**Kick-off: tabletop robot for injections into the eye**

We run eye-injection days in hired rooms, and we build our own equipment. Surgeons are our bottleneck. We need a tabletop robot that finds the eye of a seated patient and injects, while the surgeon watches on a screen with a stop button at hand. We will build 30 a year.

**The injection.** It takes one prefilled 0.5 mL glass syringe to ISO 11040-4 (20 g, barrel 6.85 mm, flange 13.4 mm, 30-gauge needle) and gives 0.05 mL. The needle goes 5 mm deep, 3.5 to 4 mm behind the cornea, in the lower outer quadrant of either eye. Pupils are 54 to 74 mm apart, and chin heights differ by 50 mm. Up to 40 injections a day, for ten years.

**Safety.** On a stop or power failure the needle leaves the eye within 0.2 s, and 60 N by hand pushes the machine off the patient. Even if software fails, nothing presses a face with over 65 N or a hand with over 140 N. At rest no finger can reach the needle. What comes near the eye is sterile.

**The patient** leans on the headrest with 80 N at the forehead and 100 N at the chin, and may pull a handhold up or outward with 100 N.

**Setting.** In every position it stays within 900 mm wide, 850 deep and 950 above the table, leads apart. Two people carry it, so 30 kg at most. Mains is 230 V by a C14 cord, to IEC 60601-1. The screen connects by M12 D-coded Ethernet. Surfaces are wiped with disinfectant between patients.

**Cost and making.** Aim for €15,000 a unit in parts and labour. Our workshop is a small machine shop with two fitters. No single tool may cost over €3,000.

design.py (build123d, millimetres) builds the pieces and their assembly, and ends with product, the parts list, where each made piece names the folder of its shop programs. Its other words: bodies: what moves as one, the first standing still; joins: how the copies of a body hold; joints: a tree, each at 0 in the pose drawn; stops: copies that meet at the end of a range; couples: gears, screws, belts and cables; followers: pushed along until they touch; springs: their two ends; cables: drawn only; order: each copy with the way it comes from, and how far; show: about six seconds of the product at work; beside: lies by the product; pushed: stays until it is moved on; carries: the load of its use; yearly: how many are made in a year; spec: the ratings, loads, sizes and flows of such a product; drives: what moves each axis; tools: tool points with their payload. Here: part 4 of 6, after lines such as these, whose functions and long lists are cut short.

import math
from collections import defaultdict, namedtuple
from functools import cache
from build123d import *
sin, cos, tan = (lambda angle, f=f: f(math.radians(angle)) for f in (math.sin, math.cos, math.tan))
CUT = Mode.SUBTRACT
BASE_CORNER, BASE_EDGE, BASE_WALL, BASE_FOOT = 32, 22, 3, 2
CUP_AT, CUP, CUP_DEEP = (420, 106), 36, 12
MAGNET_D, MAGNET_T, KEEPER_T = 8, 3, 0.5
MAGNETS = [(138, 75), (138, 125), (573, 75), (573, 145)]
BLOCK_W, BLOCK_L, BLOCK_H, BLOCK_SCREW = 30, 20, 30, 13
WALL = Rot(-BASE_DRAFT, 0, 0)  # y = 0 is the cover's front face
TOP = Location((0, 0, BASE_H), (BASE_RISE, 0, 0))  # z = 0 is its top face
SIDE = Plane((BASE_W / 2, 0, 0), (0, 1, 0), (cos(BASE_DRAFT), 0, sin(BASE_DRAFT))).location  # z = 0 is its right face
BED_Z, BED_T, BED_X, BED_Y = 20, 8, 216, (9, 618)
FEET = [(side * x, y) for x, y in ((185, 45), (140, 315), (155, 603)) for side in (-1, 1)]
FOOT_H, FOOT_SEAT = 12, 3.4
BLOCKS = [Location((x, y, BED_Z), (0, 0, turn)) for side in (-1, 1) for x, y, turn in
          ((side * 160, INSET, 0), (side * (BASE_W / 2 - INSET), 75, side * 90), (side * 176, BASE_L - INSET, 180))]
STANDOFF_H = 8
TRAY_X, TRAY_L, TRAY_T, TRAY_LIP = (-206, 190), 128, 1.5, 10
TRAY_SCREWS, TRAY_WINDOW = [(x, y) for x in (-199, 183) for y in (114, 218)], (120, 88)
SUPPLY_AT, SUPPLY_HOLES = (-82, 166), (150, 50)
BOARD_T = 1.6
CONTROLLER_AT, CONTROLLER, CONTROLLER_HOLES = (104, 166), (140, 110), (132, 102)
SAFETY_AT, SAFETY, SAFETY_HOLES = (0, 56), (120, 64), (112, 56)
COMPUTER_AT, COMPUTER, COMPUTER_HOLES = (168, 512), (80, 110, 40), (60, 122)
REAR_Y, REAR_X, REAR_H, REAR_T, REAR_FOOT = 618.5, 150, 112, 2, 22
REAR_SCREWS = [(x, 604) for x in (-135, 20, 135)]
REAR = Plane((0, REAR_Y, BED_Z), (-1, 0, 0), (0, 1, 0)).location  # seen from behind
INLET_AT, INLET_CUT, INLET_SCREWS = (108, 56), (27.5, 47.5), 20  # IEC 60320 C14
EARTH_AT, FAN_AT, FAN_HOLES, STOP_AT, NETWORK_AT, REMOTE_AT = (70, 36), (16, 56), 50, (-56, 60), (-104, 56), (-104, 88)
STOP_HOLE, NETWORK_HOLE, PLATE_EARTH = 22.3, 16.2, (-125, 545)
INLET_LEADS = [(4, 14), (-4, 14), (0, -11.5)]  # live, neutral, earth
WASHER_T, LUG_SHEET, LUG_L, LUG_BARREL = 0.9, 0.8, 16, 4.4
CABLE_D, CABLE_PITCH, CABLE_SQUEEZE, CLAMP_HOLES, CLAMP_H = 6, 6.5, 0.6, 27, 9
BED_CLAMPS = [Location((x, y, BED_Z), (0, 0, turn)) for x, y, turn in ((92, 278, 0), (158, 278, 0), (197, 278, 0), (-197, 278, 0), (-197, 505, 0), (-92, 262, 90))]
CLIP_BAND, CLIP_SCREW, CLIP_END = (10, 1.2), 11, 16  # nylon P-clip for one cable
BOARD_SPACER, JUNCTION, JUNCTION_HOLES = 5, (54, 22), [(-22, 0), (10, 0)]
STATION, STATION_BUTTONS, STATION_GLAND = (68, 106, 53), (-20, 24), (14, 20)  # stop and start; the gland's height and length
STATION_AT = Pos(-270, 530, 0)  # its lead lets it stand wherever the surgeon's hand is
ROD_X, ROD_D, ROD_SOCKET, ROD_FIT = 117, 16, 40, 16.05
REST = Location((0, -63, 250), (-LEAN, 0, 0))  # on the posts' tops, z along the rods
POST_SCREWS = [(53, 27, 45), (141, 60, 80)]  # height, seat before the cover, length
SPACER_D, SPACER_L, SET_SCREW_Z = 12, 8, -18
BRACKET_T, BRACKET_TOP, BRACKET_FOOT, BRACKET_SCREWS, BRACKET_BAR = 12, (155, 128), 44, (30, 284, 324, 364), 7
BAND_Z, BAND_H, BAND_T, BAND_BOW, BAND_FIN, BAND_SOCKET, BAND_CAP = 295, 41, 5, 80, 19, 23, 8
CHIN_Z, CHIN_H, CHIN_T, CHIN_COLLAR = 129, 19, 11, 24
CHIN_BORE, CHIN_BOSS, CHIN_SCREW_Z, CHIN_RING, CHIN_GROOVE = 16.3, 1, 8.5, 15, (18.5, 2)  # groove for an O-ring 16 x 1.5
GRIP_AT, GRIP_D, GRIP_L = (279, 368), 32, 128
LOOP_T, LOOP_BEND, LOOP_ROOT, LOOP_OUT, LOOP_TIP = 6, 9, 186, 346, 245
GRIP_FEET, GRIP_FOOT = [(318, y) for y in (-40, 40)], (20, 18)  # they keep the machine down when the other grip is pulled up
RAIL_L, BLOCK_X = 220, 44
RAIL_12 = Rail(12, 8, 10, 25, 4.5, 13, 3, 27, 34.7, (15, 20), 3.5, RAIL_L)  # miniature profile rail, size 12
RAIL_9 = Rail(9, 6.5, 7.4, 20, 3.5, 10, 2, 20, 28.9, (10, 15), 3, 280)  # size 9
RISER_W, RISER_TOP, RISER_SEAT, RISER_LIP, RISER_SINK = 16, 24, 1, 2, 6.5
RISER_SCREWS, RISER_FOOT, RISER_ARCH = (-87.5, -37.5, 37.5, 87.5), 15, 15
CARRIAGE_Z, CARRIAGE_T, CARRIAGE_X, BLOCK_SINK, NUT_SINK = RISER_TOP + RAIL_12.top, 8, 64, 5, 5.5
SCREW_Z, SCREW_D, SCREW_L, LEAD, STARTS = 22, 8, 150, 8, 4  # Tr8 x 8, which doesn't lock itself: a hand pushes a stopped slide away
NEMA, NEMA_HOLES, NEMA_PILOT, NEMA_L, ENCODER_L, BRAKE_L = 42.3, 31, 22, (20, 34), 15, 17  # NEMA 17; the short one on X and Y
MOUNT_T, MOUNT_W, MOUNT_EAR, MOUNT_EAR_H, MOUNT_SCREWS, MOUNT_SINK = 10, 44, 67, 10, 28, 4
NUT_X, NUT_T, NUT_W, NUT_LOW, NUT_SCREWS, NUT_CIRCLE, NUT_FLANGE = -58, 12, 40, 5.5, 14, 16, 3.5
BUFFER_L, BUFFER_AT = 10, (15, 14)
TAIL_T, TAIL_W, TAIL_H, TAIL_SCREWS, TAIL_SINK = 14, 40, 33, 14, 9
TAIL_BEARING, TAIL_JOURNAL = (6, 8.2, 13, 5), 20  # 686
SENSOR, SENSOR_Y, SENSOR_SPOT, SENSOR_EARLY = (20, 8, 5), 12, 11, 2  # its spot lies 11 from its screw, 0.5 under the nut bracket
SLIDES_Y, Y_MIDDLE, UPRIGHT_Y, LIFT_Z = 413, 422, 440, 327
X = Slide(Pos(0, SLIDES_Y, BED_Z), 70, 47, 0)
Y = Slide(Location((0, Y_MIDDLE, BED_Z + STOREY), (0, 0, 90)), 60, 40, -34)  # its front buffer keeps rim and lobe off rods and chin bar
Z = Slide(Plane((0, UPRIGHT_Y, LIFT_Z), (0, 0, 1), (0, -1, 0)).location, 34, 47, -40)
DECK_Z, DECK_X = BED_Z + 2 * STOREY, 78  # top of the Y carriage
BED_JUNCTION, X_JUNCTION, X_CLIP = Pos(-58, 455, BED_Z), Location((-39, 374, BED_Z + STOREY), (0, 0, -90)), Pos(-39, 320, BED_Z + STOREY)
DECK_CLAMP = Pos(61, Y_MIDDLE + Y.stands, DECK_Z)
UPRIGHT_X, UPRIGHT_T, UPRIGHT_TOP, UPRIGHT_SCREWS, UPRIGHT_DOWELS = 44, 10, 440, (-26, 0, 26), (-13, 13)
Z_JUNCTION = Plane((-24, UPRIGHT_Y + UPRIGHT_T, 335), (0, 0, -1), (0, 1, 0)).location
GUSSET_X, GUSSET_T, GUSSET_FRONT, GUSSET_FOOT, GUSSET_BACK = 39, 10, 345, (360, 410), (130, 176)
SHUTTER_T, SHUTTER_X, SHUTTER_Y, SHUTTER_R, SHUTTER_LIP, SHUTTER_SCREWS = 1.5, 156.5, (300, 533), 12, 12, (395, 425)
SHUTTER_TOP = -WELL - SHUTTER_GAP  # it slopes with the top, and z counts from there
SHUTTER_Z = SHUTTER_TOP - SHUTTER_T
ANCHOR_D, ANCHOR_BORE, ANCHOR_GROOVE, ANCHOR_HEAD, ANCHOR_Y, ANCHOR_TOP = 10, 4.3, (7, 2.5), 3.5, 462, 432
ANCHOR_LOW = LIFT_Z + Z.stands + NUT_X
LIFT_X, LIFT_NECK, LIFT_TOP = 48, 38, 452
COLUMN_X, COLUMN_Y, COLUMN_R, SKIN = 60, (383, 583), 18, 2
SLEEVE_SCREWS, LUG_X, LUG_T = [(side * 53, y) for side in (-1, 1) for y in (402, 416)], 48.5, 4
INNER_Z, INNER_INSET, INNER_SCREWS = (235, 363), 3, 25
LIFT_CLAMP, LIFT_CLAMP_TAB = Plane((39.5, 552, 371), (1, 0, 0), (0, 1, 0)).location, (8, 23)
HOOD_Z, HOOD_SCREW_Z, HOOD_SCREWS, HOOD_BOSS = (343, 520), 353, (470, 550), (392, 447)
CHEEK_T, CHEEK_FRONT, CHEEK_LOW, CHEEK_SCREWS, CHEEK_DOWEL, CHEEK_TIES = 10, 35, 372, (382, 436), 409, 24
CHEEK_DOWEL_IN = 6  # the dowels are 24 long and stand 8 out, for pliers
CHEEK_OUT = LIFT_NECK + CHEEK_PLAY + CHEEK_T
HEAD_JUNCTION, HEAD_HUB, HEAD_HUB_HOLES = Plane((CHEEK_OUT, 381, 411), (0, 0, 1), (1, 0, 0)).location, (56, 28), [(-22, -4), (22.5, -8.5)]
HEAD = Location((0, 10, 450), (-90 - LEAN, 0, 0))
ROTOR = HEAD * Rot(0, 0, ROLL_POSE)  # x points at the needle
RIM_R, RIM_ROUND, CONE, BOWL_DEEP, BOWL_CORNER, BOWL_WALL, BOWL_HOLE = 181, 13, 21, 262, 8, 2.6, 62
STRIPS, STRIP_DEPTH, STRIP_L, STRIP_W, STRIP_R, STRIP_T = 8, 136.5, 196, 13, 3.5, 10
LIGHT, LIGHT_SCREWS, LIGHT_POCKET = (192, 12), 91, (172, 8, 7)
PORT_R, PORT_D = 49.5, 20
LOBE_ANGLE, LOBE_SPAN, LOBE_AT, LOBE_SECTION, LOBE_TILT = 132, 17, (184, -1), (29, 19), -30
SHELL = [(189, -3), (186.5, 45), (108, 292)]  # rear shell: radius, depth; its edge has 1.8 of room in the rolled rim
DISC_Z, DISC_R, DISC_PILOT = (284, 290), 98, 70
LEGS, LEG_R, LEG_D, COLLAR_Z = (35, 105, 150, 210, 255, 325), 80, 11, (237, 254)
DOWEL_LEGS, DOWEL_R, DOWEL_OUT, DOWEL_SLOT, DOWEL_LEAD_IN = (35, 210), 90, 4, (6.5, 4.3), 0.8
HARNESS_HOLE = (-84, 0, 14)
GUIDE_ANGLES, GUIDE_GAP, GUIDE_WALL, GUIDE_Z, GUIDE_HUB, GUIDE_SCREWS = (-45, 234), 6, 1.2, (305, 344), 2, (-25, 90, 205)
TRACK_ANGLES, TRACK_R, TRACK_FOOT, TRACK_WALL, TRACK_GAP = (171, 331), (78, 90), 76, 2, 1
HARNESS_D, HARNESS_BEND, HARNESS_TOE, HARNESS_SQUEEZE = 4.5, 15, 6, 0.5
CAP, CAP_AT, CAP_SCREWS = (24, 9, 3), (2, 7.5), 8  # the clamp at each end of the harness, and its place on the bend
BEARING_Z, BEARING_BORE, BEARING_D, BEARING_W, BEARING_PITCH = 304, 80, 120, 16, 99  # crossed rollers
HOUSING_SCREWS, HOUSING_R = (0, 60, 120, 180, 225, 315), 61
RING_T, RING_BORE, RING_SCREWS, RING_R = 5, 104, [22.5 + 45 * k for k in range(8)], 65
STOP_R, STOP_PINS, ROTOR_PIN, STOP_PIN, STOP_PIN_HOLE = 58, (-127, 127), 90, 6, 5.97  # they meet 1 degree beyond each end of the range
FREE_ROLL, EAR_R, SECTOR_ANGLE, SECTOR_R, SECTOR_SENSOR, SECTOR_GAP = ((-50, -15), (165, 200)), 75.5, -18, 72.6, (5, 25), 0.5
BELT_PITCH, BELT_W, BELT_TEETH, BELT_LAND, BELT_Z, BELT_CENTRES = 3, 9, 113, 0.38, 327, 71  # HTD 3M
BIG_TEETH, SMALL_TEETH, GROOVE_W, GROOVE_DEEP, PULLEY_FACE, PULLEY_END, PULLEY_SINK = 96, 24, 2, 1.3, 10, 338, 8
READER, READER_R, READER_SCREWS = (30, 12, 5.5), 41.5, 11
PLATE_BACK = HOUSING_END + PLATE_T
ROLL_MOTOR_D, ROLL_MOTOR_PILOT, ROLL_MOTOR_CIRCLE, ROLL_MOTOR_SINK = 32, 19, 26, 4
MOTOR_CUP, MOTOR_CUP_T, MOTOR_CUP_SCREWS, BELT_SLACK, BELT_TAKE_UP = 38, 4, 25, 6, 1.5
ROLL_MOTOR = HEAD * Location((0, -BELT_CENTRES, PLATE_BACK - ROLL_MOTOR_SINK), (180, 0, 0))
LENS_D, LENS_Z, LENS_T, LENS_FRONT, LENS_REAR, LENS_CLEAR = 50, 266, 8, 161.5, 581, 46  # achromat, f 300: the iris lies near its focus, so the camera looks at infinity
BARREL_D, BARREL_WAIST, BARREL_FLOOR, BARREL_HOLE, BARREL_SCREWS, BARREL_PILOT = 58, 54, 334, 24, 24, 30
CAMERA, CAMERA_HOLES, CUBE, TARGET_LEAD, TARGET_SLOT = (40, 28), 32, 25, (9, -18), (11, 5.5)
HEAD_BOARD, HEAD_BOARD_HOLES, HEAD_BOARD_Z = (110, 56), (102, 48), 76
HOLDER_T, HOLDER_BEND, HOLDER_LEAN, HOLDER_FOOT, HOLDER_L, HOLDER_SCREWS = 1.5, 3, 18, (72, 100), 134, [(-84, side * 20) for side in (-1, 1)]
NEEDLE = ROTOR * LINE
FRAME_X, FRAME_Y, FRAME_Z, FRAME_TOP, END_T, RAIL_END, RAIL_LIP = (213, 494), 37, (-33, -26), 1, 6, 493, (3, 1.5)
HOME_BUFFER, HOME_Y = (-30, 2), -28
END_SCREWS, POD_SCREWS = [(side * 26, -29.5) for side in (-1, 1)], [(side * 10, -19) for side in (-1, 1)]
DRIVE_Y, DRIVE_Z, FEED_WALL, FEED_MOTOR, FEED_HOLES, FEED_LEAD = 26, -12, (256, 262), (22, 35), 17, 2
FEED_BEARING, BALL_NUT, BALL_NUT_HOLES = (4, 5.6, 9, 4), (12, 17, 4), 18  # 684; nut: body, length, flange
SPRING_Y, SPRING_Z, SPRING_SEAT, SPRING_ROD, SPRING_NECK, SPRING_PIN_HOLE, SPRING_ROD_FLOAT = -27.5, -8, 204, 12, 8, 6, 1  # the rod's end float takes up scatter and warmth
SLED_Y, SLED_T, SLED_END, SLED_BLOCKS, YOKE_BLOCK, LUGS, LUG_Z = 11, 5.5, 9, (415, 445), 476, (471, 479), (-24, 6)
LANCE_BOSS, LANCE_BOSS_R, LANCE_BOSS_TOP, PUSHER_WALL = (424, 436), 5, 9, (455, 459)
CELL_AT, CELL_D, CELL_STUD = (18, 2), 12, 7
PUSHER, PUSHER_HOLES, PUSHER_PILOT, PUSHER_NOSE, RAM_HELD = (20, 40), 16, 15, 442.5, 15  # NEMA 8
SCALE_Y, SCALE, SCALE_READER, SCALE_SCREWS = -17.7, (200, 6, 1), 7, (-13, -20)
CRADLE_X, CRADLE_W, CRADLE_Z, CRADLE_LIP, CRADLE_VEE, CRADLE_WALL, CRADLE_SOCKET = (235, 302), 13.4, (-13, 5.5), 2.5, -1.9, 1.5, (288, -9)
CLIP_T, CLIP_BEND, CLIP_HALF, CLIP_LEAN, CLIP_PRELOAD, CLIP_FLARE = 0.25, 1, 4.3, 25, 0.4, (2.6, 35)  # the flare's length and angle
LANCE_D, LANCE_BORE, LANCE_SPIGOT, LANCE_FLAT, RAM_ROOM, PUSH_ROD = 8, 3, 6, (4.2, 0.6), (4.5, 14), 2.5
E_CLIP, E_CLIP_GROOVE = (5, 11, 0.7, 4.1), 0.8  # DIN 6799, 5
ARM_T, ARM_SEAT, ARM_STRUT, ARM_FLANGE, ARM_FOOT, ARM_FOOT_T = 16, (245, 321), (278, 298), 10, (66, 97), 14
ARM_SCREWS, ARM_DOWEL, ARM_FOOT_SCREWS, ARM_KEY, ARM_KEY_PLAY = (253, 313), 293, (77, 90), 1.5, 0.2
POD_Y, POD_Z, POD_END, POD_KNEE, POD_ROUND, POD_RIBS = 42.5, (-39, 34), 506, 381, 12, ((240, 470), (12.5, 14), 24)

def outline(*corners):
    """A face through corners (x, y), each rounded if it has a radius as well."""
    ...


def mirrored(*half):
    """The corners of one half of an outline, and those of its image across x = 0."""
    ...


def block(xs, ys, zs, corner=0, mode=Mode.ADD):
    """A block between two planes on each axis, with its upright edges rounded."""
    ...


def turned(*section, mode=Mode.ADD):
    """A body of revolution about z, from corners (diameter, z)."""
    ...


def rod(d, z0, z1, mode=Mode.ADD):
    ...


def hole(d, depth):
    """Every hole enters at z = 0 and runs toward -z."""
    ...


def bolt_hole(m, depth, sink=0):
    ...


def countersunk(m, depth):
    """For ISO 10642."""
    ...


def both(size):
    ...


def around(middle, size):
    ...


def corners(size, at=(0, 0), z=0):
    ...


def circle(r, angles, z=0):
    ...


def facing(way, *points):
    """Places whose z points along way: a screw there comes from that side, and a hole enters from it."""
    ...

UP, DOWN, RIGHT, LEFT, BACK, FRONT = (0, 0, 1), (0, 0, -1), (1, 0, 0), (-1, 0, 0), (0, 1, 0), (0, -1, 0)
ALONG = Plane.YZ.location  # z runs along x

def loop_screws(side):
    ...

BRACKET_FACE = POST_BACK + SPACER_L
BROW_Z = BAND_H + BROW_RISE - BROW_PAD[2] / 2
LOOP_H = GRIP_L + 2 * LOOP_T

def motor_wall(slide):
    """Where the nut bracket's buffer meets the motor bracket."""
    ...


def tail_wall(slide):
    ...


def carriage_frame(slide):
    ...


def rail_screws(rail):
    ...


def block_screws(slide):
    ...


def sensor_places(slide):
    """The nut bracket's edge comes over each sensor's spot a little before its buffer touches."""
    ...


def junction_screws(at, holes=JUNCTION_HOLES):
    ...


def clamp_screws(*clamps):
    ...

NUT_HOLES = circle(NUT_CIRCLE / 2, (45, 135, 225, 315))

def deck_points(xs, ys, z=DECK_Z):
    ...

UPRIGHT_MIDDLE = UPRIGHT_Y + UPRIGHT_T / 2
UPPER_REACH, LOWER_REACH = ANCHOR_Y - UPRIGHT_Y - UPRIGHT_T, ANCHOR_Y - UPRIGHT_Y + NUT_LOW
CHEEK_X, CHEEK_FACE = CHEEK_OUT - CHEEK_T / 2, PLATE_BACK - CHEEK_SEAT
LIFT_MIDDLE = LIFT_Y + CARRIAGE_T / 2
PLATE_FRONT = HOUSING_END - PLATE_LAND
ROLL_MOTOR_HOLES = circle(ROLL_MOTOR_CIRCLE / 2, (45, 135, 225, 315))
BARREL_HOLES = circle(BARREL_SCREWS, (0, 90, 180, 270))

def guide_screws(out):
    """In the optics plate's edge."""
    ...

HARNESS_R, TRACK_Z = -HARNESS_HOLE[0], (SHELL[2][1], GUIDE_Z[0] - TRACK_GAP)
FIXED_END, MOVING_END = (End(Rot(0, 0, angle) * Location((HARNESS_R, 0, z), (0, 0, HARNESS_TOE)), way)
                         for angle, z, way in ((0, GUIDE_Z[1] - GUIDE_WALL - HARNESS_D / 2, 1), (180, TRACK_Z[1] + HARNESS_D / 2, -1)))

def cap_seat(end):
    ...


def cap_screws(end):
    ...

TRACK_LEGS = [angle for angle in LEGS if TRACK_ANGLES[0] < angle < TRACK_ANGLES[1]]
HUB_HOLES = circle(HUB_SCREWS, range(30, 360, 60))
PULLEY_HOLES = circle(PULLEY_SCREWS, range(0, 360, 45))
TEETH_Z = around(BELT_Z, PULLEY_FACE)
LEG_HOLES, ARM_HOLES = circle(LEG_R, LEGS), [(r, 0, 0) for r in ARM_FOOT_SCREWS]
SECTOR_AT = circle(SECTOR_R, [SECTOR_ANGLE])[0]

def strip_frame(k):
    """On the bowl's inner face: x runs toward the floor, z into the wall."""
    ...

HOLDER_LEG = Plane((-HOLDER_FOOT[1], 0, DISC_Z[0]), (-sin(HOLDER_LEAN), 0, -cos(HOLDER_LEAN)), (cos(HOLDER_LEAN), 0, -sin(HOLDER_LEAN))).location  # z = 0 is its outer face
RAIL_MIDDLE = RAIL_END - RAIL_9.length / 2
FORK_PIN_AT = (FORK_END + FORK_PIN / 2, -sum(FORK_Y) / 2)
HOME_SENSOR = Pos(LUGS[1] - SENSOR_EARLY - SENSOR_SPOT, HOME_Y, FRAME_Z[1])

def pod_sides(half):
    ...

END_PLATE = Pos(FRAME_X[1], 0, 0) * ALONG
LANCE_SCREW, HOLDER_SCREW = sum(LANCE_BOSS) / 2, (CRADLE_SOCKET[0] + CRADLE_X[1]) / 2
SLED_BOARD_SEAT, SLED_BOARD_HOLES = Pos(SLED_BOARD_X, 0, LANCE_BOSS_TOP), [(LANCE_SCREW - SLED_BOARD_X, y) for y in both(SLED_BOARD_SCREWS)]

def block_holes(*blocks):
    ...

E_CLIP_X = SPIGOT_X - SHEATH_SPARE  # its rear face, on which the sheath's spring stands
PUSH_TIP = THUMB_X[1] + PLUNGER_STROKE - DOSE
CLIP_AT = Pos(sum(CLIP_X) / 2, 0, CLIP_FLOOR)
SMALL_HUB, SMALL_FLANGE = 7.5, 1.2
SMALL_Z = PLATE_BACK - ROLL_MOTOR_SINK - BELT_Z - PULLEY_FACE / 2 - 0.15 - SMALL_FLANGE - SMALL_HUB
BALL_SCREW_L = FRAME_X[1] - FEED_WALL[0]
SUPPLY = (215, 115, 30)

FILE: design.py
@cache
def make_terminal_cover():
    length, _, height = SUPPLY
    with BuildPart() as cover:
        block((length / 2 - 17, length / 2), (-55.25, 31.75), (height - 1.7, height - 0.5))
        block((length / 2 - 1.2, length / 2), (-55.25, 31.75), (height - 7.5, height - 0.5))
    return cover.part


@cache
def make_computer():
    width, length, height = COMPUTER
    with BuildPart() as computer:
        block(both(width / 2), both(length / 2), (0, height), 3)
        block(both(width / 2), both(COMPUTER_HOLES[1] / 2 + 5), (0, 2), 3)
        with GridLocations(8, 0, 9, 1):  # fins
            block(both(2.5), both(length / 2), (height - 10, height), mode=CUT)
        with Locations(*corners(COMPUTER_HOLES, z=2)):
            bolt_hole(4, 2)
    return computer.part


@cache
def make_mains_inlet():
    """C14 inlet, fuse drawer and two-pole switch."""
    with BuildPart() as inlet:
        with BuildSketch():
            add(outline(*mirrored((15.5, -25.75, 2), (26, 0, 5), (15.5, 25.75, 2))))
        extrude(amount=3)
        block(both(INLET_CUT[0] / 2 - 0.2), both(INLET_CUT[1] / 2 - 0.2), (-24, 0), 2.3)
        with BuildSketch(Plane.XY.offset(3)):
            add(outline(*mirrored((12.3, -21.8), (12.3, -10.2), (7.3, -5.2))))
        extrude(amount=-16.5, mode=CUT)
        with Locations((-7, -15.5), (7, -15.5), (0, -11.5)):
            block(both(1), both(2), (-14, 1.5))
            block(both(0.4), both(2.4), (-32, -24))
        with Locations((-4, 14), (4, 14)):
            block(both(0.4), both(2.4), (-32, -24))
        block(both(12), (-3.7, 4.3), (3, 3.8))
        block(both(9), (7.5, 20.5), (3, 6))
        with Locations((-INLET_SCREWS, 0, 3), (INLET_SCREWS, 0, 3)):
            countersunk(3, 3)
    return inlet.part


@cache
def make_inlet_boot():
    """Drawn unstretched: the inlet's back stretches it by a twentieth. The three wires leave through its end."""
    x, y, wall = 12.8, 22.3, 2.8
    with BuildPart() as boot:
        block(both(x + wall), both(y + wall), (-35, -REAR_T), 2.1 + wall)
        block(both(x), both(y), (-33.5, -REAR_T), 2.1, CUT)
        with Locations(*INLET_LEADS):
            hole(3, 35)
    return boot.part


@cache
def make_earth_lug():
    """A ring terminal, with its crimp barrel along x."""
    with BuildPart() as lug:
        rod(8, 0, LUG_SHEET)
        block((0, 8), both(2), (0, LUG_SHEET))
        with Locations(*facing(RIGHT, (7, 0, LUG_SHEET - LUG_BARREL / 2 + 0.3))):
            rod(LUG_BARREL, 0, LUG_L - 7)
        rod(4.3, 0, LUG_SHEET, CUT)
    return lug.part


@cache
def make_grommet():
    """Its groove takes board holder, rotor disc and rear shell. It is slit, and goes round the harness once the plug has passed the hole"""
    with BuildPart() as grommet:
        d, length = HARNESS_HOLE[2], SHELL[2][1] - DISC_Z[0] + HOLDER_T
        turned((HARNESS_D, -1.5), (d + 3, -1.5), (d + 3, 0), (d, 0), (d, length), (d + 2, length), (d - 1, length + 1.5), (HARNESS_D, length + 1.5))
    return grommet.part


@cache
def make_stop_button():
    with BuildPart() as button:
        turned((0, -13), (22, -13), (22, 0), (29.5, 0), (29.5, 11), (18, 11), (18, 20), (38, 20), (40, 22), (40, 30), (35, 36), (22, 39), (0, 39))
    return button.part


@cache
def make_stop_contacts():
    with BuildPart() as contacts:
        block(both(14.75), both(14.75), (-19, -13), 2)
        with GridLocations(10, 0, 2, 1):
            block(both(4.85), both(19), (-47, -19))
    return contacts.part


@cache
def make_stop_station():
    """Its two buttons stand on the lid, and its lead leaves through a gland toward +y."""
    (width, length, height), (z, reach) = STATION, STATION_GLAND
    with BuildPart() as box:
        block(both(width / 2), both(length / 2), (0, height), 5)
        fillet(box.edges().group_by(Axis.Z)[-1], 2)
        with Locations(*facing(BACK, (0, length / 2, z))):
            turned((0, 0), (19, 0), (19, reach - 5), (11, reach), (0, reach))
        with Locations(*[(0, y, height) for y in STATION_BUTTONS]):
            hole(22, 13)
    return box.part


@cache
def make_start_button():
    with BuildPart() as button:
        turned((0, -13), (22, -13), (22, 0), (29.5, 0), (29.5, 10), (27.5, 11), (24, 11), (24, 10), (0, 10))
    return button.part

@cache
def make_fan():
    with BuildPart() as fan:
        block(both(30), both(30), (0, 15), 4)
        turned((29, 0), (57, 0), (57, 15), (29, 15), mode=CUT)
        with PolarLocations(0, 3):
            block((14, 29), both(1.9), (0, 2.4))
        with PolarLocations(20.5, 7):
            with Locations(Location((0, 0, 8.6), (40, 0, 0))):
                block(both(7), both(7.5), both(0.5))
        with Locations(*corners((FAN_HOLES, FAN_HOLES), z=15)):
            hole(4.3, 15)
    return fan.part


@cache
def make_network_socket():
    with BuildPart() as shell:
        turned((0, -15), (16, -15), (16, 0), (20, 0), (20, 4), (12, 4), (12, -5), (8.4, -5), (8.4, 3.5), (0, 3.5))
    return shell.part


# ================================================================ assembly
places, bodies, joins = defaultdict(list), defaultdict(list), []
HERE = Location()


def along(frame, way):
    """A direction of a frame, in the room."""
    return tuple(round(v, 6) for v in (frame * Pos(*way)).position - frame.position)


def spot(frame, *point):
    return [round(v, 3) for v in (frame * Pos(*point)).position]


class Bench:
    """The robot, or a group that is built aside. It stands copies in their places, and notes the steps that bring them there."""

    def __init__(self, name, body):
        self.name, self.body, self.steps = name, body, []

    def stand(self, piece, *ats, body=None):
        places[piece] += ats
        copies = [f"{piece}-{k + 1}" for k in range(len(places[piece]) - len(ats), len(places[piece]))]
        bodies[body or self.body] += copies
        return copies

    def bring(self, copies, way=None, travel=60, **words):
        self.steps.append({"put": copies, **({"from": way, "travel": travel} if way else {}), **words})

    def put(self, piece, *ats, way=None, travel=60, body=None, join=None):
        """Each copy comes along its own z, unless a way is given."""
        copies, ways = self.stand(piece, *ats, body=body), defaultdict(list)
        for copy, at in zip(copies, ats):
            ways[way or along(at, UP)].append(copy)
        for side, together in ways.items():
            self.bring(together, side if self.steps else None, travel)
        joins.extend([copy, *join] for copy in copies if join)
        return copies[0] if len(copies) == 1 else copies

    def screw(self, piece, *ats, body=None):
        return self.put(piece, *ats, travel=int(piece.split("x")[-1]) + 12, body=body)

    def take(self, group, way, travel, **words):
        self.steps.append({"group": group.name, "steps": group.steps})
        self.bring(["@" + group.name], way, travel, **words)


def within(frame, *points, way=UP):
    return [frame * at for at in facing(way, *points)]


def level(z, *points):
    return [(x, y, z) for x, y, *_ in points]


def fit_drive(bench, slide, axis, fixed, moving):
    """Limit sensors, motor with lead screw, nut and tail bearing; gives the copies that the joint names."""
    frame, up, out = slide.frame, along(slide.frame, UP), along(slide.frame, RIGHT)
    kind = "Lift" if slide is Z else "Slide"
    bench.put("Limit sensor", *[frame * at for at in sensor_places(slide)], body=fixed, travel=30)
    bench.screw("Countersunk screw M3x10", *[frame * at * Pos(0, 0, SENSOR[2]) for at in sensor_places(slide)], body=fixed)
    at_motor, at_nut, at_tail = (frame * Pos(x, 0, 0) * ALONG for x in (motor_wall(slide) - MOUNT_T, slide.stands + NUT_X - NUT_T / 2, tail_wall(slide)))
    axle = Pos(0, SCREW_Z, 0)

    drive = Bench(f"{axis} drive", fixed)
    mount = drive.put("Motor bracket", at_motor)
    motor, screw = drive.stand(f"{kind} motor", at_motor * axle * Rot(0, 0, 90 * (slide is Z))) + drive.stand(f"{kind} screw", at_motor * axle, body=f"{axis} screw")
    drive.bring([motor, screw], along(frame, LEFT), SCREW_L + 10)
    drive.screw("Cap screw M3x10", *within(at_motor * axle, *corners((NEMA_HOLES, NEMA_HOLES), z=MOUNT_T - MOUNT_SINK)))
    runner = Bench(f"{axis} nut", moving)
    runner.put("Nut bracket", at_nut)
    nut = runner.put(f"{kind} nut", at_nut * axle, way=along(frame, LEFT), travel=20)
    runner.screw("Cap screw M3x16", *within(at_nut * axle, *level(NUT_T, *NUT_HOLES)))
    buffers = runner.put("Buffer", *within(at_nut, (*BUFFER_AT, 0), way=DOWN), at_nut * Pos(-BUFFER_AT[0], BUFFER_AT[1], NUT_T), travel=20)
    drive.take(runner, out, SCREW_L)
    end = Bench(f"{axis} tail", fixed)
    tail = end.put("Tail bracket", at_tail)
    seat = at_tail * Pos(0, SCREW_Z, TAIL_T - TAIL_BEARING[3])
    outer, inner = end.stand("Tail bearing outer", seat) + end.stand("Tail bearing inner", seat, body=f"{axis} screw")
    end.bring([outer, inner], out, 15)
    joins.extend([[outer, tail, "press"], [inner, screw, "glue"]])
    drive.take(end, out, 40)
    bench.take(drive, up, 70)
    bench.screw("Cap screw M4x16", *within(frame, *[(motor_wall(slide) - MOUNT_T / 2, y, MOUNT_EAR_H) for y in both(MOUNT_SCREWS)]), body=fixed)
    bench.screw("Cap screw M4x30", *within(frame, *[(tail_wall(slide) + TAIL_T / 2, y, TAIL_H - TAIL_SINK) for y in both(TAIL_SCREWS)]), body=fixed)
    return {"motor": motor, "screw": screw, "nut": nut, "stops": [[buffers[0], mount], [buffers[1], tail]]}


def fit_guides(bench, slide, fixed, moving):
    """Two risers, and on each a rail with its two blocks."""
    for y in both(slide.gauge):
        seat = slide.frame * Location((0, y, RISER_TOP), (0, 0, 0 if y > 0 else 180))
        bench.put("Riser", seat, body=fixed)
        bench.screw("Cap screw M4x25", *within(seat, *[(x, 0, -RISER_SINK) for x in RISER_SCREWS]), body=fixed)
        rail = bench.stand("Rail", seat, body=fixed)
        bench.bring(rail, along(seat, UP), 40)
        bench.screw("Cap screw M3x8", *within(seat, *[(x, 0, RAIL_12.h - RAIL_12.sink) for x in rail_screws(RAIL_12)]), body=fixed)
        for x in both(BLOCK_X):
            bench.put("Rail block", slide.frame * Pos(slide.stands + x, y, RISER_TOP), body=moving, way=along(slide.frame, RIGHT), travel=RAIL_L / 2 + 20 - slide.stands - x)


def screw_carriage(bench, slide, moving):
    top = carriage_frame(slide)
    bench.screw("Cap screw M3x6", *within(top, *level(-BLOCK_SINK, *block_screws(slide))), body=moving)
    bench.screw("Cap screw M4x10", *within(top, *[(NUT_X, y, -NUT_SINK) for y in both(NUT_SCREWS)]), body=moving)


def on_spacers(at):
    return at * Pos(0, 0, BOARD_SPACER)


def fit_junction(bench, at, body, piece="Slide junction", holes=JUNCTION_HOLES):
    bench.put("Board spacer", *junction_screws(at, holes), body=body, travel=10)
    bench.put(piece, on_spacers(at), body=body, travel=30)
    bench.screw("Cap screw M3x12", *junction_screws(on_spacers(at) * Pos(0, 0, BOARD_T), holes), body=body)


def fit_clamps(bench, body, *clamps):
    bench.put("Cable clamp", *clamps, body=body, travel=30)
    bench.screw("Cap screw M3x16", *[at * Pos(0, 0, CLAMP_H) for at in clamp_screws(*clamps)], body=body)


robot = Bench("robot", "base")
UNDER = BED_Z - BED_T

# base plate with feet and grips
robot.put("Base plate", Pos(0, 0, BED_Z))
robot.put("Foot", *[Pos(x, y, UNDER) for x, y in FEET], way=DOWN, travel=20)
robot.screw("Cap screw M5x10", *facing(DOWN, *level(UNDER - FOOT_SEAT, *FEET)))
for side in (-1, 1):
    grip, at = Bench(f"{'left' if side < 0 else 'right'} grip", "base"), Location((0, GRIP_AT[1], UNDER - LOOP_T), (0, 0, 90 - 90 * side))
    core = grip.put("Grip core", at * Pos(GRIP_AT[0], 0, LOOP_T))
    grip.put("Grip sleeve", at * Pos(GRIP_AT[0], 0, LOOP_T + 0.5), travel=GRIP_L + 5, join=(core, "press"))
    loop = grip.put("Grip loop", at, way=(side, 0, 0), travel=130)
    grip.screw("White screw M6x16", *within(at, (GRIP_AT[0], 0, 0), way=DOWN), at * Pos(GRIP_AT[0], 0, LOOP_H))
    grip.put("Grip foot", *[at * Pos(x, y, 0) for x, y in GRIP_FEET], way=DOWN, travel=20, join=(loop, "glue"))
    robot.take(grip, (side, 0, 0), 60)
    robot.screw("Cap screw M5x14", *facing(DOWN, *level(UNDER - LOOP_T, *loop_screws(side))))

# X on the plate, Y on X, Z on Y
x_drive = fit_drive(robot, X, "x", "base", "x carriage")
fit_junction(robot, BED_JUNCTION, "base")
fit_guides(robot, X, "base", "x carriage")
robot.put("X carriage", carriage_frame(X), body="x carriage")
screw_carriage(robot, X, "x carriage")
fit_junction(robot, X_JUNCTION, "x carriage")
robot.put("P-clip", X_CLIP, body="x carriage", travel=20)
robot.screw("Button screw M4x8", X_CLIP * Pos(CLIP_SCREW, 0, 2 * CLIP_BAND[1]), body="x carriage")
y_drive = fit_drive(robot, Y, "y", "x carriage", "y carriage")
fit_guides(robot, Y, "x carriage", "y carriage")
deck = Bench("deck", "y carriage")
y_carriage = deck.put("Y carriage", carriage_frame(Y))
deck.put("Dowel 4x16", *facing(UP, *deck_points(UPRIGHT_DOWELS, [UPRIGHT_MIDDLE], DECK_Z - CARRIAGE_T)), travel=25, join=(y_carriage, "press"))
deck.put("Upright", Z.frame, way=UP, travel=30)
deck.screw("Countersunk screw M5x20", *facing(DOWN, *deck_points(UPRIGHT_SCREWS, [UPRIGHT_MIDDLE], DECK_Z - CARRIAGE_T)))
deck.put("Gusset", *[Pos(x, 0, 0) for x in both(GUSSET_X)], way=FRONT, travel=130)
deck.screw("Countersunk screw M4x16", *facing(DOWN, *deck_points(both(GUSSET_X), GUSSET_FOOT, DECK_Z - CARRIAGE_T)))
deck.put("Shutter beam", HERE, way=BACK, travel=30)
deck.screw("Cap screw M4x20", *facing(BACK, *[(x, UPRIGHT_Y + UPRIGHT_T + out, z) for x in both(GUSSET_X) for z, out in zip(GUSSET_BACK, (0, SHUTTER_T))]))
z_drive = fit_drive(deck, Z, "z", "y carriage", "lift")
robot.take(deck, UP, 60)
screw_carriage(robot, Y, "y carriage")
fit_clamps(robot, "y carriage", DECK_CLAMP)

# electrics
tray = Bench("tray", "base")
TRAY_Z = BED_Z + STANDOFF_H
TRAY_TOP = TRAY_Z + TRAY_T
SUPPLY_FRAME, CONTROLLER_FRAME, SAFETY_FRAME = Location((*SUPPLY_AT, TRAY_TOP), (0, 0, 180)), Pos(*CONTROLLER_AT, TRAY_TOP + STANDOFF_H), Pos(*SAFETY_AT, TRAY_Z)
tray.put("Tray", Pos(0, 0, TRAY_Z))
tray.bring(tray.stand("Power supply", SUPPLY_FRAME) + tray.stand("Terminal cover", SUPPLY_FRAME), UP, 30)
tray.screw("Button screw M4x5", *facing(DOWN, *corners(SUPPLY_HOLES, SUPPLY_AT, TRAY_Z)))
tray.put("Standoff", *facing(UP, *corners(CONTROLLER_HOLES, CONTROLLER_AT, TRAY_TOP)), travel=20)
tray.put("Nut M3", *facing(DOWN, *corners(CONTROLLER_HOLES, CONTROLLER_AT, TRAY_Z)), travel=15)
tray.put("Motion controller", CONTROLLER_FRAME, travel=30)
tray.screw("Cap screw M3x6", *within(CONTROLLER_FRAME, *corners(CONTROLLER_HOLES, z=BOARD_T)))
robot.put("Standoff", *facing(UP, *level(BED_Z, *TRAY_SCREWS, *corners(SAFETY_HOLES, SAFETY_AT))), travel=20)
robot.take(tray, UP, 60)
robot.put("Safety board", SAFETY_FRAME, travel=30)
robot.screw("Cap screw M3x6", *facing(UP, *level(TRAY_TOP, *TRAY_SCREWS)), *within(SAFETY_FRAME, *corners(SAFETY_HOLES, z=BOARD_T)))
robot.put("Vision computer", Pos(*COMPUTER_AT, BED_Z))
robot.screw("Cap screw M4x8", *facing(UP, *corners(COMPUTER_HOLES, COMPUTER_AT, BED_Z + 2)))
fit_clamps(robot, "base", *BED_CLAMPS)
rear = Bench("rear panel", "base")
rear.put("Rear panel", REAR)
rear.put("Mains inlet", REAR * Pos(*INLET_AT), travel=40)
rear.put("Inlet boot", REAR * Pos(*INLET_AT), way=FRONT, travel=40, join=("Mains inlet-1", "press"))
inlet_screws = [(x, INLET_AT[1]) for x in around(INLET_AT[0], 2 * INLET_SCREWS)]
rear.screw("Countersunk screw M3x10", *within(REAR, *level(3, *inlet_screws)))
rear.put("Nut M3", *within(REAR, *level(-REAR_T, *inlet_screws), way=DOWN), travel=15)
rear.put("Fan", *within(REAR, (*FAN_AT, -REAR_T), way=DOWN), travel=30)
fan_screws = corners((FAN_HOLES, FAN_HOLES), FAN_AT)
rear.screw("Button screw M4x25", *within(REAR, *fan_screws))
rear.screw("Earth screw M4x12", REAR * Pos(*EARTH_AT))
rear.put("Lock washer", *within(REAR, (*EARTH_AT, -REAR_T), way=DOWN), travel=20)
LUG = REAR * Location((*EARTH_AT, -REAR_T - WASHER_T - LUG_SHEET), (0, 0, 90))
rear.put("Earth lug", LUG, way=FRONT, travel=20)
rear.put("Nut M4", *within(REAR, (*EARTH_AT, -REAR_T - WASHER_T - LUG_SHEET), way=DOWN), travel=20)
rear.put("Lock nut M4", *within(REAR, *level(-REAR_T - 15, *fan_screws), way=DOWN), travel=20)
rear.put("Stop button", REAR * Pos(*STOP_AT), travel=25)
rear.put("Stop button nut", REAR * Pos(*STOP_AT, -REAR_T), way=FRONT, travel=20)
rear.put("Stop contacts", REAR * Pos(*STOP_AT), way=FRONT, travel=20)
rear.put("Network socket", REAR * Pos(*NETWORK_AT), travel=25)
rear.put("Network socket nut", *within(REAR, (*NETWORK_AT, -REAR_T), way=DOWN), travel=25)
rear.put("Station socket", REAR * Pos(*REMOTE_AT), travel=25)
rear.put("Station socket nut", *within(REAR, (*REMOTE_AT, -REAR_T), way=DOWN), travel=25)
robot.take(rear, UP, 130)
robot.screw("Cap screw M4x10", *facing(UP, *level(BED_Z + REAR_T, *REAR_SCREWS)))
PLATE_LUG = Location((*PLATE_EARTH, BED_Z + WASHER_T + LUG_SHEET), (180, 0, -90))  # on a bare spot of the anodised plate
robot.put("Lock washer", Pos(*PLATE_EARTH, BED_Z), travel=20)
robot.put("Earth lug", PLATE_LUG, way=UP, travel=20)
robot.screw("Cap screw M4x8", Pos(PLATE_LUG.position))

# the headrest brackets stand astride the electrics
robot.put("Headrest bracket", *[Pos(x, 0, 0) for x in both(ROD_X)], travel=150)
robot.screw("Cap screw M6x20", *facing(DOWN, *[(x, y, UNDER) for x in both(ROD_X) for y in BRACKET_SCREWS]))

# shutter, Z guides, lift plate and balance spring
robot.body = "y carriage"
shutter = Bench("shutter", "y carriage")
sheet = shutter.put("Shutter", TOP * Pos(0, 0, SHUTTER_Z))
shutter.put("Clinch nut", *within(TOP, *level(SHUTTER_Z, *SLEEVE_SCREWS), way=DOWN), travel=10, join=(sheet, "press"))
robot.take(shutter, UP, 270)
robot.screw("Cap screw M3x8", *within(TOP, *deck_points(both(GUSSET_X), SHUTTER_SCREWS, SHUTTER_TOP)))
fit_guides(robot, Z, "y carriage", "lift")
lift_plate = robot.put("Lift plate", carriage_frame(Z), body="lift")
screw_carriage(robot, Z, "lift")
for piece, screw, z, reach, body in (("Upper anchor", "M4x25", ANCHOR_TOP, UPPER_REACH, "y carriage"), ("Lower anchor", "M4x40", ANCHOR_LOW, LOWER_REACH, "lift")):
    robot.put(piece, *facing(BACK, (0, ANCHOR_Y - reach, z)), travel=35, body=body)
    robot.screw(f"Cap screw {screw}", *facing(BACK, (0, ANCHOR_Y + ANCHOR_HEAD, z)), body=body)
robot.put("Balance spring", Pos(0, ANCHOR_Y, ANCHOR_LOW + ANCHOR_D / 2), way=BACK, travel=30)
fit_junction(robot, Z_JUNCTION, "y carriage")

# the cover, with all that is glued to it, goes over the column
robot.body = "base"
shell = Bench("cover", "base")
cover = shell.put("Cover", HERE)
shell.put("Centre panel", WALL, way=(0, -sin(45), cos(45)), travel=40, join=(cover, "glue"))
doubler = shell.put("Top doubler", TOP, way=DOWN, travel=220, join=(cover, "glue"))
shell.put("Opening collar", TOP, travel=20, join=(doubler, "glue"))
hatch_frame = shell.put("Hatch frame", SIDE * Pos(0, 0, -BASE_WALL), way=LEFT, travel=40, join=(cover, "glue"))
shell.put("Magnet", *[SIDE * Pos(*at, -BASE_WALL - KEEPER_T - MAGNET_T) for at in MAGNETS], travel=20, join=(hatch_frame, "glue"))
bridge = shell.put("Hatch bridge", SIDE, way=along(SIDE, DOWN), travel=30, join=(hatch_frame, "glue"))
shell.put("Insert M4", SIDE * Pos(*CUP_AT, -CUP_DEEP), travel=25, join=(bridge, "press"))
for at in BLOCKS:
    foot = shell.put("Cover block", at, way=DOWN, travel=60, join=(cover, "glue"))
    shell.put("Insert M4", *within(at, (0, BLOCK_SCREW, 0), way=DOWN), travel=15, join=(foot, "press"))
robot.take(shell, UP, 470)
robot.screw("Cap screw M4x14", *[screw for at in BLOCKS for screw in within(at, (0, BLOCK_SCREW, -BED_T), way=DOWN)])
door = Bench("hatch", "base")
hatch = door.put("Hatch", SIDE)
door.put("Finger cup", SIDE * Pos(*CUP_AT), way=along(SIDE, DOWN), travel=20, join=(hatch, "glue"))
keepers = door.put("Keeper", *[SIDE * Pos(*at, -BASE_WALL - KEEPER_T) for at in MAGNETS], way=along(SIDE, DOWN), travel=10, join=(hatch, "glue"))
joins.extend([keeper, f"Magnet-{k + 1}", "magnet"] for k, keeper in enumerate(keepers))
robot.take(door, None, None, path=[[(CUP_DEEP + 2) * v for v in along(SIDE, UP)], [0, 0, 220]])
robot.screw("Button screw M4x8", SIDE * Pos(*CUP_AT, 2 - CUP_DEEP))
robot.put("Column sleeve", HERE, travel=270, body="y carriage")
robot.screw("Cap screw M3x8", *within(TOP, *level(SHUTTER_TOP + LUG_T, *SLEEVE_SCREWS)), body="y carriage")
robot.body = "lift"
collar = Bench("inner sleeve", "lift")
inner_sleeve = collar.put("Inner sleeve", HERE)
for side in (-1, 1):
    collar.put("Insert M3", *facing((side, 0, 0), *[(side * (COLUMN_X - INNER_INSET), y, HOOD_SCREW_Z) for y in HOOD_SCREWS]), travel=15, join=(inner_sleeve, "press"))
collar.put("Insert M3", *clamp_screws(LIFT_CLAMP), travel=15, join=(inner_sleeve, "press"))
robot.take(collar, UP, 230)
robot.screw("Countersunk screw M3x16", *facing(FRONT, *[(x, COLUMN_Y[0] + INNER_INSET, HOOD_SCREW_Z) for x in both(INNER_SCREWS)]))

# roll joint
FORWARD, REARWARD = along(HEAD, DOWN), along(HEAD, UP)
head = Bench("head", "lift")
head.put("Roll housing", HEAD)
head.bring(head.stand("Roll bearing outer", HEAD * Pos(0, 0, BEARING_Z)) + head.stand("Roll bearing inner", HEAD * Pos(0, 0, BEARING_Z), body="bowl"), FORWARD, 30)
clamp_ring = head.put("Clamp ring", HEAD, way=FORWARD, travel=20)
head.screw("Countersunk screw M3x12", *within(HEAD, *circle(RING_R, RING_SCREWS, BEARING_Z - RING_T), way=DOWN))
head.put("Dowel 6x10", *within(HEAD, *circle(STOP_R, STOP_PINS, BEARING_Z), way=DOWN), travel=15, join=(clamp_ring, "press"))
head.put("Roll hub", ROTOR, way=FORWARD, travel=40, body="bowl")
roll_pulley = head.put("Roll pulley", ROTOR, travel=40, body="bowl")
head.screw("Cap screw M3x20", *within(ROTOR, *level(PULLEY_END - PULLEY_SINK, *PULLEY_HOLES)), body="bowl")
head.put("Belt", HEAD * Pos(0, 0, BELT_Z), travel=30)
head.put("Roll encoder ring", ROTOR * Pos(0, 0, TEETH_Z[1]), travel=25, body="bowl", join=(roll_pulley, "glue"))
back = Bench("optics plate", "lift")
back.put("Optics plate", HEAD)
back.put("Camera", HEAD * Pos(0, 0, PLATE_BACK), travel=30)
back.screw("Cap screw M3x10", *within(HEAD, *corners((CAMERA_HOLES, CAMERA_HOLES), z=PLATE_FRONT + 4), way=DOWN))
back.put("Cheek", *[Pos(x, 0, 0) for x in both(CHEEK_X)], way=REARWARD, travel=30)
back.screw("Cap screw M4x12", *within(HEAD, *corners((2 * CHEEK_X, 2 * CHEEK_TIES), z=PLATE_FRONT + 4.5), way=DOWN))
back.put("Roll encoder reader", HEAD * Pos(0, READER_R, PLATE_FRONT), way=FORWARD, travel=15)
back.screw("Cap screw M2x12", *within(HEAD, *[(x, READER_R, PLATE_BACK) for x in both(READER_SCREWS)]))
optics = Bench("lens barrel", "lift")
barrel = optics.put("Lens barrel", HEAD)
CUBE_AT = HEAD * Pos(0, 0, BARREL_FLOOR)
cube = optics.put("Beam splitter", CUBE_AT, way=FORWARD, travel=80, join=(barrel, "glue"))
optics.put("Fixation target", CUBE_AT * Pos(0, -CUBE / 2, -CUBE / 2), way=FORWARD, travel=80, join=(cube, "glue"))
back.take(optics, FORWARD, 30)  # the target's plug goes through the plate's slot first
back.screw("Cap screw M3x16", *within(HEAD, *level(PLATE_BACK, *BARREL_HOLES)))
head.take(back, REARWARD, 100)
head.screw("Cap screw M4x16", *within(HEAD, *circle(HOUSING_R, HOUSING_SCREWS, PLATE_BACK)))
roller = Bench("roll drive", "lift")
CUP_FRAME = ROLL_MOTOR * Rot(180, 0, 0)
roller.put("Motor cup", CUP_FRAME)
roller.bring(roller.stand("Roll motor", ROLL_MOTOR) + roller.stand("Roll motor shaft", ROLL_MOTOR, body="roll shaft"), REARWARD, 40)
roller.screw("Cap screw M3x8", *within(ROLL_MOTOR, *level(MOTOR_CUP_T, *ROLL_MOTOR_HOLES)))
roller.put("Motor pulley", ROLL_MOTOR * Pos(0, 0, SMALL_Z), travel=25, body="roll shaft")
roller.screw("Set screw M4x4", *within(ROLL_MOTOR, (7.5, 0, SMALL_Z + SMALL_HUB / 2), way=RIGHT), body="roll shaft")
head.take(roller, None, None, path=[[BELT_SLACK * v for v in along(HEAD, BACK)], [60 * v for v in REARWARD]])
head.screw("Cap screw M4x12", *within(CUP_FRAME, *[(x, 0, ROLL_MOTOR_SINK + MOTOR_CUP_T) for x in both(MOTOR_CUP_SCREWS)]))

# rotor: rear shell, disc and head board
head.body = "bowl"
head.put("Rear shell", ROTOR, way=FORWARD, travel=30)
rotor = Bench("rotor disc", "bowl")
disc = rotor.put("Rotor disc", ROTOR)
rotor.put("Dowel 6x14", *within(ROTOR, *circle(STOP_R, [ROTOR_PIN], DISC_Z[0])), travel=20, join=(disc, "press"))
rotor.put("Dowel 4x10", *within(ROTOR, *circle(DOWEL_R, DOWEL_LEGS, DISC_Z[1]), way=DOWN), travel=15, join=(disc, "press"))
SECTOR = ROTOR * Pos(SECTOR_AT) * Pos(0, 0, BEARING_Z - RING_T - SECTOR_GAP)
rotor.put("Sector sensor", SECTOR, way=FORWARD, travel=20)
rotor.put("Sector sensor nut", *within(ROTOR, (*SECTOR_AT[:2], DISC_Z[0]), way=DOWN), *within(ROTOR, (*SECTOR_AT[:2], DISC_Z[1])), travel=15)
carrier = Bench("head board", "bowl")
holder = carrier.put("Board holder", ROTOR)
BOARD_SEAT = ROTOR * HOLDER_LEG * Pos(HEAD_BOARD_Z, 0, HOLDER_T)
HEAD_BOARD_FRAME = on_spacers(BOARD_SEAT)
carrier.put("Clinch nut", *within(BOARD_SEAT, *corners(HEAD_BOARD_HOLES, z=-HOLDER_T), way=DOWN), travel=10, join=(holder, "press"))
carrier.put("Board spacer", *within(BOARD_SEAT, *corners(HEAD_BOARD_HOLES)), travel=10)
carrier.put("Head board", HEAD_BOARD_FRAME, travel=20)
carrier.screw("Cap screw M3x10", *within(HEAD_BOARD_FRAME, *corners(HEAD_BOARD_HOLES, z=BOARD_T)))
rotor.take(carrier, FORWARD, 20)
rotor.screw("Cap screw M3x6", *within(ROTOR, *level(DISC_Z[0] - HOLDER_T, *HOLDER_SCREWS), way=DOWN))
head.take(rotor, FORWARD, 320)
head.screw("Countersunk screw M3x12", *within(ROTOR, *level(DISC_Z[0], *HUB_HOLES), way=DOWN))
head.put("Grommet", ROTOR * Pos(*HARNESS_HOLE[:2], DISC_Z[0] - HOLDER_T), way=FORWARD, travel=14)

# injector
OUTWARD, INWARD = along(NEEDLE, RIGHT), along(NEEDLE, LEFT)
FEED = NEEDLE * Pos(FEED_WALL[0], DRIVE_Y, DRIVE_Z) * ALONG
TO_EYE = Location((0, 0, 0), (0, -90, 0))  # z runs along -x


def on_needle(x, y=0, z=0, way=RIGHT):
    return NEEDLE * Pos(x, y, z) * (ALONG if way == RIGHT else TO_EYE)


injector = Bench("injector", "bowl")
arm = injector.put("Injector arm", ROTOR)
injector.put("Dowel 4x10", NEEDLE * Pos(ARM_DOWEL, 0, FRAME_Z[0] - 5), travel=15, join=(arm, "press"))
frame = injector.put("Injector frame", NEEDLE, travel=20)
injector.screw("Cap screw M4x16", *within(NEEDLE, *[(x, 0, FRAME_Z[0] - ARM_FLANGE) for x in ARM_SCREWS], way=DOWN))
fork_pin = injector.put("Dowel 3x16", NEEDLE * Pos(*FORK_PIN_AT, FRAME_Z[0]), travel=20, join=(frame, "press"))
injector.put("Needle rail", NEEDLE * Pos(RAIL_MIDDLE, 0, FRAME_Z[1]), travel=20)
injector.screw("Cap screw M3x8", *within(NEEDLE, *[(RAIL_MIDDLE + x, 0, FRAME_Z[1] + RAIL_9.h - RAIL_9.sink) for x in rail_screws(RAIL_9)]))
for x in (*SLED_BLOCKS, YOKE_BLOCK):
    injector.put("Needle rail block", NEEDLE * Pos(x, 0, FRAME_Z[1]), way=OUTWARD, travel=RAIL_END + 20 - x, body="needle carriage")
injector.put("Limit sensor", NEEDLE * HOME_SENSOR, travel=20)
injector.screw("Countersunk screw M3x10", NEEDLE * HOME_SENSOR * Pos(0, 0, SENSOR[2]))

injector.put("Scale", NEEDLE * Pos(RAIL_END, SCALE_Y, FRAME_Z[1]), travel=20, join=(frame, "glue"))
injector.bring(injector.stand("Feed motor", FEED) + injector.stand("Ball screw", FEED, body="feed screw"), INWARD, BALL_SCREW_L + 15)
injector.screw("Cap screw M2x10", *within(FEED, *[(0, y, FEED_WALL[1] - FEED_WALL[0]) for y in both(FEED_HOLES / 2)]))
injector.put("Spring rod", on_needle(SPRING_SEAT, SPRING_Y, SPRING_Z), travel=300)
injector.put("Return spring", on_needle(SPRING_SEAT, SPRING_Y, SPRING_Z), travel=300)
injector.body = "needle carriage"
needle_carriage = injector.put("Needle carriage", NEEDLE, travel=40)
injector.screw("Countersunk screw M3x8", *within(NEEDLE, *block_holes(*SLED_BLOCKS)))
link = Bench("yoke", "needle carriage")
yoke = link.put("Needle yoke", NEEDLE)
link.put("Load cell", on_needle(LUGS[0], *CELL_AT, LEFT), travel=20)
injector.take(link, OUTWARD, 60)
injector.screw("Countersunk screw M3x8", *within(NEEDLE, *block_holes(YOKE_BLOCK)))
injector.put("Nut M3", on_needle(PUSHER_WALL[0], *CELL_AT, LEFT), travel=15)
injector.put("Ball nut", on_needle(LUGS[1], DRIVE_Y, DRIVE_Z), travel=40)
injector.screw("Cap screw M3x10", *[on_needle(LUGS[1] + BALL_NUT[2], DRIVE_Y, z) for z in around(DRIVE_Z, BALL_NUT_HOLES)])
injector.put("Scale reader", on_needle(LUGS[1], SCALE_Y), travel=20)
injector.screw("Cap screw M2x12", *[on_needle(LUGS[1] + SCALE_READER, SCALE_Y, z) for z in SCALE_SCREWS])
injector.bring(injector.stand("Plunger motor", on_needle(PUSHER_WALL[1], way=LEFT)) + injector.stand("Plunger ram", on_needle(PUSHER_NOSE, way=LEFT), body="plunger"), OUTWARD, 70)
injector.bring(injector.stand("Cap screw M2x6", *[on_needle(PUSHER_WALL[0], y, z, LEFT) for y, z, _ in corners((PUSHER_HOLES, PUSHER_HOLES))]),
               path=[[10 * v for v in INWARD], [40 * v for v in along(NEEDLE, UP)]])
injector.put("Push rod", on_needle(PUSH_TIP), way=INWARD, travel=40, body="plunger")
lance = Bench("lance", "needle carriage")
lance_tube = lance.put("Lance", on_needle(CRADLE_X[1]))
E_CLIP_AT = on_needle(E_CLIP_X - E_CLIP[2])
e_clip = lance.put("E-clip", E_CLIP_AT, way=along(E_CLIP_AT, LEFT), travel=15, join=(lance_tube, "snap"))
lance.put("Sheath spring", on_needle(E_CLIP_X), travel=80)
sheath_collar = lance.put("Sheath collar", NEEDLE, way=OUTWARD, travel=80, body="sheath")
syringe_holder = lance.put("Syringe holder", NEEDLE, way=INWARD, travel=20)
syringe_clip = lance.put("Syringe clip", NEEDLE, travel=15)
lance.screw("Clip screw M2x4", NEEDLE * CLIP_AT * Pos(0, 0, CLIP_T))
lance.screw("Thumb screw M3x8", *within(NEEDLE, (HOLDER_SCREW, 0, LANCE_FLAT[1] - LANCE_SPIGOT / 2 - 8), way=DOWN))
injector.take(lance, INWARD, 160)
injector.screw("Set screw M4x5", NEEDLE * Pos(LANCE_SCREW, 0, LANCE_D / 2 - LANCE_FLAT[1] + 5))
fit_junction(injector, NEEDLE * SLED_BOARD_SEAT, "needle carriage", "Carriage board", SLED_BOARD_HOLES)
injector.body = "bowl"
tail = Bench("end plate", "bowl")
end_plate = tail.put("End plate", NEEDLE * END_PLATE)
seat = on_needle(FRAME_X[1] + END_T - FEED_BEARING[3], DRIVE_Y, DRIVE_Z)
tail.bring(tail.stand("Feed bearing outer", seat) + tail.stand("Feed bearing inner", seat, body="feed screw"), OUTWARD, 10)
joins.extend([["Feed bearing outer-1", end_plate, "press"], ["Feed bearing inner-1", "Ball screw-1", "glue"]])
home_buffer = tail.put("Needle buffer", on_needle(FRAME_X[1], *HOME_BUFFER, LEFT), travel=20)
injector.take(tail, OUTWARD, 20)
injector.screw("Countersunk screw M3x12", *[on_needle(FRAME_X[1] + END_T, y, z) for y, z in END_SCREWS])
head.take(injector, None, None, path=[[(ARM_KEY + 0.5) * v for v in FORWARD], [120 * v for v in along(ROTOR, RIGHT)]])
head.screw("Button screw M4x12", *within(ROTOR, *level(DISC_Z[1], *ARM_HOLES)))
# In use each syringe is primed upright by hand and clicked into a holder on the sterile table; that goes on the lance, run out into the bowl; the cap comes off, and the sheath goes on
head.bring(head.stand("Syringe", on_needle(0), body="needle carriage") + head.stand("Syringe plunger", on_needle(0), body="syringe plunger"),
           path=[[12 * v for v in along(NEEDLE, UP)], [300 * v for v in INWARD]])
joins.append(["Syringe-1", syringe_clip, "clamp"])
head.put("Injector pod", ROTOR, way=OUTWARD, travel=310)
head.screw("White screw M3x12", *[on_needle(POD_END, y, z) for y, z in POD_SCREWS], *[NEEDLE * at for at in pod_sides(POD_Y)])

# bowl with its lights, the harness's track and guide, and the lens
dish = Bench("bowl", "bowl")
bowl = dish.put("Bowl", ROTOR)
bowl_collar = dish.put("Bowl collar", ROTOR, travel=40, join=(bowl, "glue"))
dish.put("Insert M4", *within(ROTOR, *circle(LEG_R, LEGS, DISC_Z[0])), travel=15, join=(bowl_collar, "press"))
needle_window = dish.put("Needle window", ROTOR * strip_frame(0), travel=15, join=(bowl, "glue"))
LIGHTS = [ROTOR * strip_frame(k) * Location((0, 0, STRIP_T + BOARD_T), (180, 0, 0)) for k in range(1, STRIPS)]
for k, at in enumerate(LIGHTS, 1):
    dish.put("Light window", ROTOR * strip_frame(k), travel=15, join=(bowl, "glue"))
    dish.put("Light board", at, way=along(at, DOWN), travel=15)
    dish.screw("Cap screw M2x6", *within(at, *[(x, 0, 0) for x in both(LIGHT_SCREWS)], way=DOWN))
PORT = ROTOR * Pos(PORT_R, 0, BOWL_DEEP)
port_ring = dish.put("Port ring", PORT, way=FORWARD, travel=30, join=(bowl, "glue"))
dish.put("Side camera", PORT, travel=20, join=(port_ring, "glue"))
dish.put("Rim lobe", ROTOR * Rot(0, 0, LOBE_ANGLE), way=FORWARD, travel=30, join=(bowl, "glue"))
head.take(dish, FORWARD, 300)
head.screw("Button screw M4x14", *within(ROTOR, *circle(LEG_R, [angle for angle in LEGS if angle not in TRACK_LEGS], TRACK_Z[0])))
head.put("Needle sleeve", NEEDLE, way=INWARD, travel=50, join=(needle_window, "snap"))
head.put("Needle sheath", NEEDLE, way=INWARD, travel=210, body="sheath", join=(sheath_collar, "snap"))
for piece, at, end, body, screw, screws in (("Harness track", ROTOR, MOVING_END, "bowl", "M4x16", within(ROTOR, *circle(LEG_R, TRACK_LEGS, TRACK_Z[0] + TRACK_WALL))),
                                            ("Harness guide", HEAD, FIXED_END, "lift", "M3x8", [HEAD * at for at in guide_screws(GUIDE_HUB + 0.1)])):
    head.body, trough = body, Bench(piece.lower(), body)
    printed = trough.put(piece, at)
    trough.put("Insert M3", *[at * seat for seat in cap_screws(end)], travel=15, join=(printed, "press"))
    head.take(trough, REARWARD, 180)
    head.screw(f"Button screw {screw}", *screws)
    head.put("Harness clamp", at * cap_seat(end), travel=15)
    head.screw("Countersunk screw M3x8", *[at * seat * Pos(0, 0, CAP[2]) for seat in cap_screws(end)])
fit_junction(head, HEAD_JUNCTION, "lift", "Head junction", HEAD_HUB_HOLES)
head.put("Lens", HEAD * Pos(0, 0, LENS_Z), way=FORWARD, travel=290)
head.put("Lens surround", HEAD, way=FORWARD, travel=290)

# the head goes on the lift plate, and the hood closes round it
robot.take(head, FRONT, 120)
fit_clamps(robot, "lift", LIFT_CLAMP)
for side in (-1, 1):
    way, face = (side, 0, 0), side * CHEEK_OUT
    robot.put("Dowel 4x24", *facing(way, (side * (LIFT_NECK - CHEEK_DOWEL_IN), LIFT_MIDDLE, CHEEK_DOWEL)), travel=25, join=(lift_plate, "press"))
    robot.screw("Cap screw M4x20", *facing(way, *[(face, LIFT_MIDDLE, z) for z in CHEEK_SCREWS]))
    robot.bring(robot.stand("Left hood" if side < 0 else "Right hood", HERE), path=[[side * 76, 0, 0], [0, 330, 0]])
    robot.screw("Cap screw M3x12", *facing(way, (face + side * 4, *HOOD_BOSS)))
    robot.screw("White screw M3x8", *facing(way, *[(side * COLUMN_X, y, HOOD_SCREW_Z) for y in HOOD_SCREWS]))

# the headrest is built from the band down, and screwed on through the cover
robot.body = "base"
RODS = along(REST, UP)
rest = Bench("headrest", "base")
band = rest.put("Forehead band", REST * Pos(0, 0, BAND_Z))
rest.put("Forehead pad", REST * Pos(0, 0, BAND_Z + BROW_Z), way=along(REST, FRONT), travel=20, join=(band, "press"))
rest.put("Rod", *[REST * Pos(x, 0, 0) for x in both(ROD_X)], way=along(REST, DOWN), travel=50)
rest.screw("White screw M4x16", *within(REST, *[(x, 0, BAND_Z + BAND_H) for x in both(ROD_X)]))
chin = Bench("chin rest", "chin rest")
chin_bar = chin.put("Chin bar", REST * Pos(0, 0, CHIN_Z))
chin.put("Chin pad", REST * Pos(0, 0, CHIN_Z + CHIN_H), travel=20, join=(chin_bar, "press"))
chin.put("O-ring", *[REST * Pos(x, 0, CHIN_Z + CHIN_RING) for x in both(ROD_X)], travel=15)
chin_screws = chin.screw("Thumb screw M4x6", *within(REST, *[(x, ROD_D / 2 + 6, CHIN_Z + CHIN_SCREW_Z) for x in both(ROD_X)], way=BACK))
rest.take(chin, along(REST, DOWN), 220)
rest.put("Post", *[Pos(x, 0, 0) * WALL for x in both(ROD_X)], way=along(REST, DOWN), travel=50)
rest.screw("Set screw M4x8", *within(REST, *[(x, ROD_D / 2 + 8, SET_SCREW_Z) for x in both(ROD_X)], way=BACK))
robot.put("Post spacer", *within(WALL, *[(x, BRACKET_FACE, z) for x in both(ROD_X) for z, _, _ in POST_SCREWS], way=FRONT), travel=20)
robot.take(rest, along(WALL, FRONT), 120)
for z, seat, length in POST_SCREWS:
    robot.screw(f"Cap screw M6x{length}", *within(WALL, *[(x, -seat, z) for x in both(ROD_X)], way=FRONT))

# the stop station stands on the table
station = robot.stand("Stop station", STATION_AT) + [copy for piece, y in zip(("Station stop button", "Station start button"), STATION_BUTTONS)
                                                     for copy in robot.stand(piece, STATION_AT * Pos(0, y, STATION[2]))]
robot.bring(station, LEFT, 60)
